**24-well unskirted PCR plate, single use**

**Who and why**
- Laboratories that run small batches and waste most of a 96-well plate.
- The user fills it, closes it, cycles it under a heated lid, opens it and throws it away.

**Must fit**
- Cycler blocks and racks with 12 x 8 tapered holes at 9 mm pitch. Tapers are 17 to 17.9° included; mouths are 5.6 to 6.4 mm.
- Lids set for standard 0.2 ml tubes: 21 mm tall, 6.0 mm across at 11 mm above the tip.
- Eight-channel pipettes, whose tips must reach the bottom.
- Eight-cap strips (plugs about 5.56 mm across, 2.5 mm long) or adhesive film.
- Four plates side by side must fill a block.

**Targets**
- Reactions of 10 to 100 µl; at least 0.2 ml of room under a cap.
- Heat crosses the plastic round the sample in 1 s or less.
- A cap goes home with 30 N or less and holds 1 bar.
- The lid presses with 100 N and follows 0.3 mm of unevenness. Afterwards the plate lifts out with 30 N or less.
- No longer than 90 mm; no heavier than 4 g.
- Its shape shows which way round it is.
- Scissors can divide it into two equal halves.

**Environment**
- −20 to 105 °C in use; 121 °C once, empty, in an autoclave.
- Wiped with 70% ethanol or bleach. Nothing may leach into the sample.

**Business**
- 500,000 a year; a cheap disposable.
- Maker: a clean-room plastics moulder. The budget covers one tool in a stock frame, and feed marks can be trimmed only along outside edges.

## Design

**Which 24 holes**

The pipettes and cap strips work in eights, so I use three columns of eight. A 4 x 6 grid would also tile a 12 x 8 block, but it leaves two channels of the pipette and two caps of each strip idle. Three columns at 9 mm give each plate 27 mm of the block's width. Along the eight, the outer wells are 63 mm apart between centres. An 81 mm deck adds 9 mm beyond each outer centre, which leaves about 5.4 mm outside the rims for gloved fingers and stays inside the 90 mm limit.

I consider three separate eight-tube strips in a carrier. That means several mouldings and an assembly step for something thrown away after one run. One piece it is, with the deck carrying all the wells.

**A well that heats fast and still holds 0.2 ml**

The block fixes the outside of the well: 6.0 mm across at 11 mm above the tip, then a taper. Block tapers run from 17 to 17.9°, so I choose 17.5°. The cone bears over about 9.7 mm, and the air wedge at its loose end is then 9.7 x (tan 8.75° − tan 8.5°) = 0.04 mm in the narrowest taper. A 17° cone would leave 0.08 mm in a 17.9° block.

Heat takes roughly wall² / diffusivity to cross. For polypropylene at 0.1 mm²/s, a 0.25 mm wall needs 0.6 s. A 0.35 mm wall needs 1.2 s and misses the target. So the cone and the round bottom are 0.25 mm. The barrel above is 0.35 mm, because it carries the cap and no sample needs heating there. The wall starts to thicken 10.3 mm above the tip, and the well holds about 115 µl up to that height. A 100 µl reaction therefore sits entirely behind thin wall.

The cone alone holds about 130 µl, which is short of 0.2 ml. A nearly straight barrel continues it up to the deck. With a cap's plug reaching 2.5 mm down, about 0.30 ml remains below it. The inside ends in a dome of 1.27 mm radius, so liquid drains to one low point where a pipette tip can reach it.

**Closing it: plug or film**

The bore is 5.46 mm where the plug starts to seal, 0.1 mm under the plug. Above it a lead-in 1 mm high opens to 5.86 mm. That gives the plug 0.15 mm a side to find its way, against the 0.1 mm that a well may stand off its true place. The lead-in also shortens the rub to 1.5 mm, most of it where the rim and deck back up the bore.

I hold the bore to −0.03 and +0.05 mm, so a 5.56 mm plug is 0.05 to 0.13 mm oversize where it starts to seal. I estimate 16 N of rub at nominal and 8 to 21 N at the limits.

A cap pressed home in the cycler block would wedge the cone under it, and a fully capped plate could then not be lifted straight out. Caps therefore go on in a capping rack: a flat-topped polypropylene block, 76 x 36 mm, with 24 plain holes 7 mm wide and 20 mm deep at 9 mm pitch. It bears the deck from below round every well, and the cones hang free with 1.2 mm under their tips. At least 3 mm of wall stands outside the outer holes, and the deck overhangs each end by 2.5 mm, where fingers can lift it. The rack is drilled, so it needs no second mould.

For film, a flush deck would be the simplest top. But the lid's 100 N would then spread over about 1,450 mm², or 0.07 MPa. I raise a rim 1.5 mm high and 7 mm across round each well. Its flat land is 0.47 mm wide, 9.4 mm² a well, so the same lid gives 100 / (24 x 9.4) = 0.44 MPa. The outer edge of the rim is rounded by only 0.1 mm, to keep that land wide. The recess between rims also keeps a stray drop away from the next well.

**A deck that gives**

No moulded plate matches a metal block exactly, so each cone must centre itself while the deck bends. I make the deck 0.7 mm thick. A 1.5 mm deck would be (1.5 / 0.7)³ ≈ 10 times as stiff and would bring the plate to about 4.3 g, over the limit.

Seating height is sensitive to diameter. An error of 0.04 mm on the cone's wide end moves a well by 0.02 / tan 8.75° = 0.13 mm. Held to ±0.04 mm, the diameters make the wells differ by 0.26 mm at most, which uses most of the 0.3 mm that the lid can follow. At ±0.1 mm they would differ by 0.65 mm, and some would lose contact with the lid.

One corner is cut 5 x 45° at H3, opposite A1; the other three are rounded at 5 mm. Between the fourth and fifth wells runs a round groove, 0.8 mm wide and 0.15 mm deep, to guide scissors. It leaves 0.55 mm to cut, in a lane 1.8 mm wide between the rims. Column numerals can be printed on a margin afterwards and need no shape.

**Material and tool**

Polystyrene softens near 100 °C, so a 105 °C lid rules it out. A polycarbonate frame with polypropylene wells would stay flatter, but it needs a second material and more tooling than the budget allows. Medical polypropylene alone bears the heat, the ethanol and the bleach, and it stretches round a plug without cracking. It is left uncoloured, so that nothing is added near the sample.

Injection moulding suits the volume: at about 10 s a cycle, 500,000 plates take 1,390 hours from a single cavity. The tool parts at the underside of the deck. On the outside, everything below narrows downwards and everything above narrows upwards, so it opens with a straight pull. Barrel and bore have 0.5° of draft; rims and deck edge have 3°. Twenty-four polished pins form the bores, and a stripper plate pushes the plate off them by its rims. That plate also forms all the rim tops, which helps to keep them in one plane.

Gates between the wells would give the shortest flow, but the shop cannot trim them there. I put seven on each long edge, opposite the gaps between wells. A well is then 6.1 mm from its nearest gate, or 13.9 mm in the middle column. Trimming may leave 0.1 mm a side. A deck moulded 26.8 mm wide would measure 27.0 mm over the stubs, with no room to vary or grow. I make it 26.2 mm wide, held to ±0.1 mm, so it measures at most 26.5 mm over the stubs. From 20 to 105 °C polypropylene adds 26.5 x 0.00015 x 85 = 0.34 mm, which makes 26.84 mm. The price is a narrower strip of deck outside the rims, 0.6 mm instead of 0.9 mm. Melt runs from the thick deck to the thin tips, and each tip needs a vent or it will not fill.

There are no bought parts and nothing to assemble. The order is mould, strip, trim, cool flat, leak-test every well, print and bag.

**Check against the brief**

The capping rack is the laboratory's ware, as the block is, so the model that follows leaves it out. A laboratory without one closes its plates with film.

- Fit in blocks, and under lids set for 21 mm: met by the sizes. The deck is 7.8 mm above the cone's wide end, so it stays clear of the block.
- Four side by side: met by calculation for centred decks, at no more than 26.84 mm each when hot, with full stubs, in 27 mm of block. Whether the remaining 0.16 mm is enough for decks that sit off centre is to be tested.
- Length and mass: met, at 81 mm and about 3.3 g.
- Room under a cap: met, at 0.30 ml. Pipette access: met, open straight down to the floor.
- Heat through the plastic: 0.6 s at nominal wall, for samples up to 100 µl. A pin that shifts 0.07 mm sideways takes one side past 1 s. The drawn limits let bore and cone each stand 0.1 mm off, so they allow a miss: before release, the thin wall needs its own limit of 0.31 mm at its thickest, which also covers the limits on diameter. The air wedge adds some delay, which is to be tested.
- Cap force: estimated at 21 N or less to overcome the rub; to be tested. One bar on a 5.5 mm plug pushes with 2.4 N, against at least 8 N of estimated grip when cold. The hot seal is to be tested.
- Film seal: to be tested. It depends on the rims staying in one plane, and a thin deck can warp.
- Lid contact on every well: missed at the limits. Cone diameters can use 0.26 mm of the 0.3 mm, and rims held to 0.1 mm bring that to 0.36 mm. One of the two has to be held closer: cones at ±0.02 mm would make it 0.13 + 0.1 = 0.23 mm. Contact is then to be tested.
- Lid load: not yet shown for a hot plate. An even share is 100 / 24 = 4.2 N a well. Even if all of it reached the narrow end of the cone, about 2.2 mm² of wall would see 2 MPa. A 30 N cap pressed on in the block would give 14 MPa there, at room temperature and below yield. In the capping rack the deck bears it instead, with 30 / (π x 7 x 0.7) = 1.9 MPa of shear round the hole. The lid's 2 MPa has still to be set against the grade's creep strength at 105 °C, and an uneven share under the hot lid is to be tested.
- Lifting out: 100 x (0.25 − 0.154) / (0.25 + 0.154) = 24 N at a friction of 0.25. Above about 0.29 a straight pull would miss the 30 N, though peeling from one margin takes less. A cap pressed home with 30 N in the block wedges its own well harder, up to 30 x 0.24 = 7 N. With all 24 capped that way, a straight pull misses the target and the plate has to be peeled out. To be tested. Caps are therefore pressed home in the capping rack, so that only the lid wedges the cones in the block; it is one more piece for the laboratory to buy. The buyer has yet to say whether that will do, and whether peeling will where the friction is higher.
- Up to 105 °C, ethanol and bleach: within what polypropylene bears. It turns brittle below about 0 °C, so handling at −20 °C is to be tested, as is flatness after 121 °C.
- Way round: met by the cut corner. It only shows the way; the plate still seats when turned round.
- Dividing: the groove leaves 12 wells a half. Whether common scissors fit the 1.8 mm lane is to be tested.
- Purity: to be tested by batch.
- Cost: not costed. One material, one cavity and no assembly keep it low. Whether the tool fits a stock frame has to be laid out with the moulder.

The edge gates have a price. Melt fronts meet at every well, and last in the middle column. A poor weld could leak, and that is why every well is tested.

design.py (build123d, millimetres) builds the pieces and their assembly, and ends with product, the parts list, where each made piece names the folder of its shop programs. Its other words: bodies: what moves as one, the first standing still; order: each copy with the way it comes from, and how far; carries: the load of its use; yearly: how many are made in a year; spec: the ratings, loads, sizes and flows of such a product; tolerances: datums, sizes and fits that matter, by piece.

FILE: design.py
"""24-well unskirted PCR plate, 0.2 ml: one moulding of medical polypropylene, standing on its well tips."""
from math import cos, radians, sin, tan

from build123d import *


# Grid: "pitch 9", for cycler blocks, 8-cap strips and 8-channel pipettes
PITCH = 9
ROWS, COLUMNS = 8, 3

# Deck; the column numerals printed on one margin are left off
DECK_L, DECK_T = 81, 0.7
GATE_STUB = 0.1  # the most that a trimmed gate leaves on a long edge
SIDE_GAP = 0.6  # between neighbours' full stubs: for moulding, growth up to 105 °C and decks off centre
DECK_W = COLUMNS * PITCH - 2 * GATE_STUB - SIDE_GAP  # held to 0.1 either way
CORNER_R = 5
CUT_CORNER = 5  # at H3, opposite A1: it shows the way round
EDGE_DRAFT = 3  # deck edge and rims
EDGE_R = 0.2  # the edge that a glove meets
SCORE_R, SCORE_DEPTH = 0.6, 0.15  # round groove across the middle, which guides scissors

# Outside of a well: "tube 0.2", whose cone bears in the block
HEIGHT = 21
SHOULDER_D, CONE_H = 6, 11
CONE_ANGLE = 17.5  # included; blocks have 17 to 17.9
RIM_D, RIM_H = 7, 1.5
RIM_R = 0.1  # small, to leave the film a wide land
ROOT_R = 0.2  # blends of barrel and rim into the deck, small to fit inside its long edges
DRAFT = 0.5  # barrel and bore

# Inside of a well: the bore seals on the plug of a 0.2 ml strip cap, the rim's top on film
BORE_D = 5.46
LEAD_H, LEAD_W = 1, 0.2  # lead-in for the plug, which also keeps its rub in the stiff rim short
WALL = 0.25  # cone and bottom, thin for heat transfer

DECK_TOP = HEIGHT - RIM_H
DECK_Z = DECK_TOP - DECK_T
SEAT_Z = HEIGHT - LEAD_H
MOUTH_R = BORE_D / 2 + LEAD_W
HALF = radians(CONE_ANGLE / 2)
SLOPE = tan(radians(DRAFT))
# The round bottom is tangent to the cone; the inner cone meets the bore at the knee
TIP_R = (SHOULDER_D / 2 * cos(HALF) - CONE_H * sin(HALF)) / (1 - sin(HALF))
BARREL_WALL = (SHOULDER_D - BORE_D) / 2 + (SEAT_Z - CONE_H) * SLOPE
KNEE_Z = CONE_H - (BARREL_WALL - WALL / cos(HALF)) / (tan(HALF) - SLOPE)


def make_well():
    """One well with its rim, and the ring of deck round it."""
    barrel_root = (SHOULDER_D / 2 + (DECK_Z - CONE_H) * SLOPE, DECK_Z)
    rim_root = (RIM_D / 2 + RIM_H * tan(radians(EDGE_DRAFT)), DECK_TOP)
    rim_edge = (RIM_D / 2, HEIGHT)
    ring_r = RIM_D / 2 + 1.5 * ROOT_R
    with BuildPart() as well:
        with BuildSketch(Plane.XZ) as section:
            with BuildLine():
                tip = CenterArc((0, TIP_R), TIP_R, -90, 90 - CONE_ANGLE / 2)
                floor = CenterArc((0, TIP_R), TIP_R - WALL, -90, 90 - CONE_ANGLE / 2)
                Polyline(tip @ 1, (SHOULDER_D / 2, CONE_H), barrel_root, (ring_r, DECK_Z), (ring_r, DECK_TOP),
                         rim_root, rim_edge, (MOUTH_R, HEIGHT), (BORE_D / 2, SEAT_Z),
                         (BORE_D / 2 - (SEAT_Z - KNEE_Z) * SLOPE, KNEE_Z), floor @ 1)
                Line(floor @ 0, tip @ 0)
            make_face()
            for corner, radius in (barrel_root, ROOT_R), (rim_root, ROOT_R), (rim_edge, RIM_R):
                fillet(section.vertices().sort_by_distance(corner)[0], radius)
        revolve(axis=Axis.Z)
    return well.part


def make_plate():
    well = make_well()
    grid = GridLocations(PITCH, PITCH, ROWS, COLUMNS).locations
    with BuildPart() as plate:
        # Deck, with a finger margin at each end, three round corners and a cut one
        with BuildSketch(Plane.XY.offset(DECK_Z)) as outline:
            Rectangle(DECK_L, DECK_W)
            corner_h3 = (DECK_L / 2, DECK_W / 2)
            fillet(outline.vertices().sort_by_distance(corner_h3)[1:], CORNER_R)
            chamfer(outline.vertices().sort_by_distance(corner_h3)[0], CUT_CORNER)
        extrude(amount=DECK_T, taper=EDGE_DRAFT)
        fillet(plate.faces().sort_by(Axis.Z)[-1].edges(), EDGE_R)
        # Score between the fourth and fifth wells
        with BuildSketch(Plane.XZ), Locations((0, DECK_TOP - SCORE_DEPTH + SCORE_R)):
            Circle(SCORE_R)
        extrude(amount=DECK_W / 2, both=True, mode=Mode.SUBTRACT)
        # Wells, each in an opening of the deck
        with BuildSketch(Plane.XY.offset(DECK_Z)), Locations(grid):
            Circle(RIM_D / 2)
        extrude(amount=DECK_T, mode=Mode.SUBTRACT)
        with Locations(grid):
            add(well)
    return plate.part


if __name__ == "__main__":
    plate = make_plate()
    assembly = Compound(children=[
        Location((0, 0, 0)) * plate,  # Plate-1
    ])

MARGIN = [-(DECK_L - PITCH / 2) / 2, 0, DECK_TOP]  # where the fingers pinch
RIM_TOP = [PITCH / 2, (MOUTH_R + RIM_D / 2) / 2, HEIGHT]  # where cap, film and lid bear
FAR_RIM_TOP = [(ROWS - 1) * PITCH / 2, PITCH + RIM_TOP[1], HEIGHT]
GRAMS = 3.3
WEIGHT = round(GRAMS * 9.81e-3, 3)
LID_N = 100  # heated lid: shared by 24 rims, and led straight down each well into the block
FRICTION = 0.25  # PP on the block's metal
PULL_N = round(LID_N * (FRICTION - tan(HALF)) / (FRICTION + tan(HALF)))  # frees the cones that the lid has wedged
CAP_N = 30  # one cap pressed home, also in the tightest bore
RUB_N = 16  # the rub of its plug, taken as 0.1 over the bore
PLUG_H = 2.5  # stroke of the plug
WELL_DEPTH = HEIGHT - WALL
CAP_SEAT = [PITCH / 2, BORE_D / 2 - (SEAT_Z - DECK_TOP) * SLOPE, DECK_TOP]
SHOULDER = [PITCH / 2, SHOULDER_D / 2, CONE_H]  # the cone's wide end, where it is gauged


def act(name, mate, at, by, curve, source="estimated"):
    """One step of routine work with ware from outside; the curve is N against mm."""
    entry = {"act": name, "mate": mate, "from": 0, "to": curve[-1][0], "grip": "Plate-1", "at": at,
             "by": [by], "curve": curve, "source": source}
    # At the rims the hand moves the tip, cap, film or lid, and a rack or block holds the plate;
    # "grip" then names the piece that the mate bears on
    return {**entry, "hold": "Plate-1"} if at == RIM_TOP else entry


product = {
    "name": "24-well unskirted PCR plate, 0.2 ml",
    "yearly": 500000,
    # Natural PP is milky in the deck and clear only in the thin cones
    "pieces": {"Plate": {"folder": "plate", "material": "PP medical", "finish": "clear"}},
    "bodies": {"plate": ["Plate-1"]},
    "order": [{"put": ["Plate-1"]}],
    # The lid is borne in a block, under every cone; a cap in the capping rack, under the deck
    "carries": [{"on": ["Plate-1"], "newtons": LID_N}],
    # Each limit holds for all 24 wells
    "tolerances": {"Plate": {"datums": [RIM_TOP], "features": [
        {"at": CAP_SEAT, "size": [-0.03, 0.05], "position": 0.2},  # the plug always grips, and goes home by hand
        {"at": SHOULDER, "size": [-0.04, 0.04], "position": 0.2},  # all cones seat within the lid's stroke
        {"at": FAR_RIM_TOP, "place": 0.1},  # the rims lie in one plane, for film and lid
    ]}},
    "spec": {
        "size": [DECK_L, DECK_W, HEIGHT],
        "grams": GRAMS,
        "mates": [["Plate-1", "tube 0.2"], ["Plate-1", "pitch 9"]],
        "wetted": ["Plate-1"],
        "meets": ["water", "ethanol", "bleach", "autoclave"],
        "range_c": [-20, 121],  # 121 only empty and unloaded, in the autoclave
        "celsius": [-20, 105],  # in use, from the freezer to the heated lid
        "drop_mm": 900,
        "loads": [{"on": "Plate-1", "newtons": CAP_N, "way": [0, 0, -1], "at": RIM_TOP}],
        "acts": [
            act("lift", "bench", MARGIN, "weight", [[0, WEIGHT], [25, WEIGHT]], "worked"),
            act("plate in nest", "tube 0.2 hole", MARGIN, "cones seat in the tapers of rack or block",
                [[0, -WEIGHT], [CONE_H - 0.3, -WEIGHT], [CONE_H, 5]]),
            act("pipette into well", "tip 200", RIM_TOP, "tip touches the floor",
                [[0, 0], [WELL_DEPTH - 0.1, 0], [WELL_DEPTH, 0.5]]),
            # A plate is closed with caps (forces for one cap, in the capping rack) or with film, and opened to suit
            act("strip cap", "0.2 ml 8-cap strip", RIM_TOP, "plug stretches the bore, flange stops on the rim",
                [[0, 0], [LEAD_H, RUB_N / 2], [PLUG_H - 0.2, RUB_N], [PLUG_H, CAP_N]], "worked"),
            act("rub film on", "adhesive film", RIM_TOP, "adhesive", [[0, 0], [5, 15], [DECK_L - 5, 15], [DECK_L, 0]]),
            act("heated lid clamp", "cycler lid", RIM_TOP, "wells in compression", [[0, 0], [0.2, 5], [0.3, LID_N]]),
            act("tube from hole", "tube 0.2 hole", MARGIN, "24 cones wedged in the tapers",
                [[0, 0], [0.2, PULL_N], [0.5, WEIGHT], [CONE_H, WEIGHT]], "worked"),
            act("strip cap off", "0.2 ml 8-cap strip", RIM_TOP, "plug rubs in the bore",
                [[0, 0], [0.2, RUB_N], [PLUG_H - LEAD_H, RUB_N / 2], [PLUG_H, 0]], "worked"),
            act("seal peel", "adhesive film", RIM_TOP, "adhesive", [[0, 0], [5, 8], [DECK_L - 5, 6], [DECK_L, 0]]),
        ],
    },
}
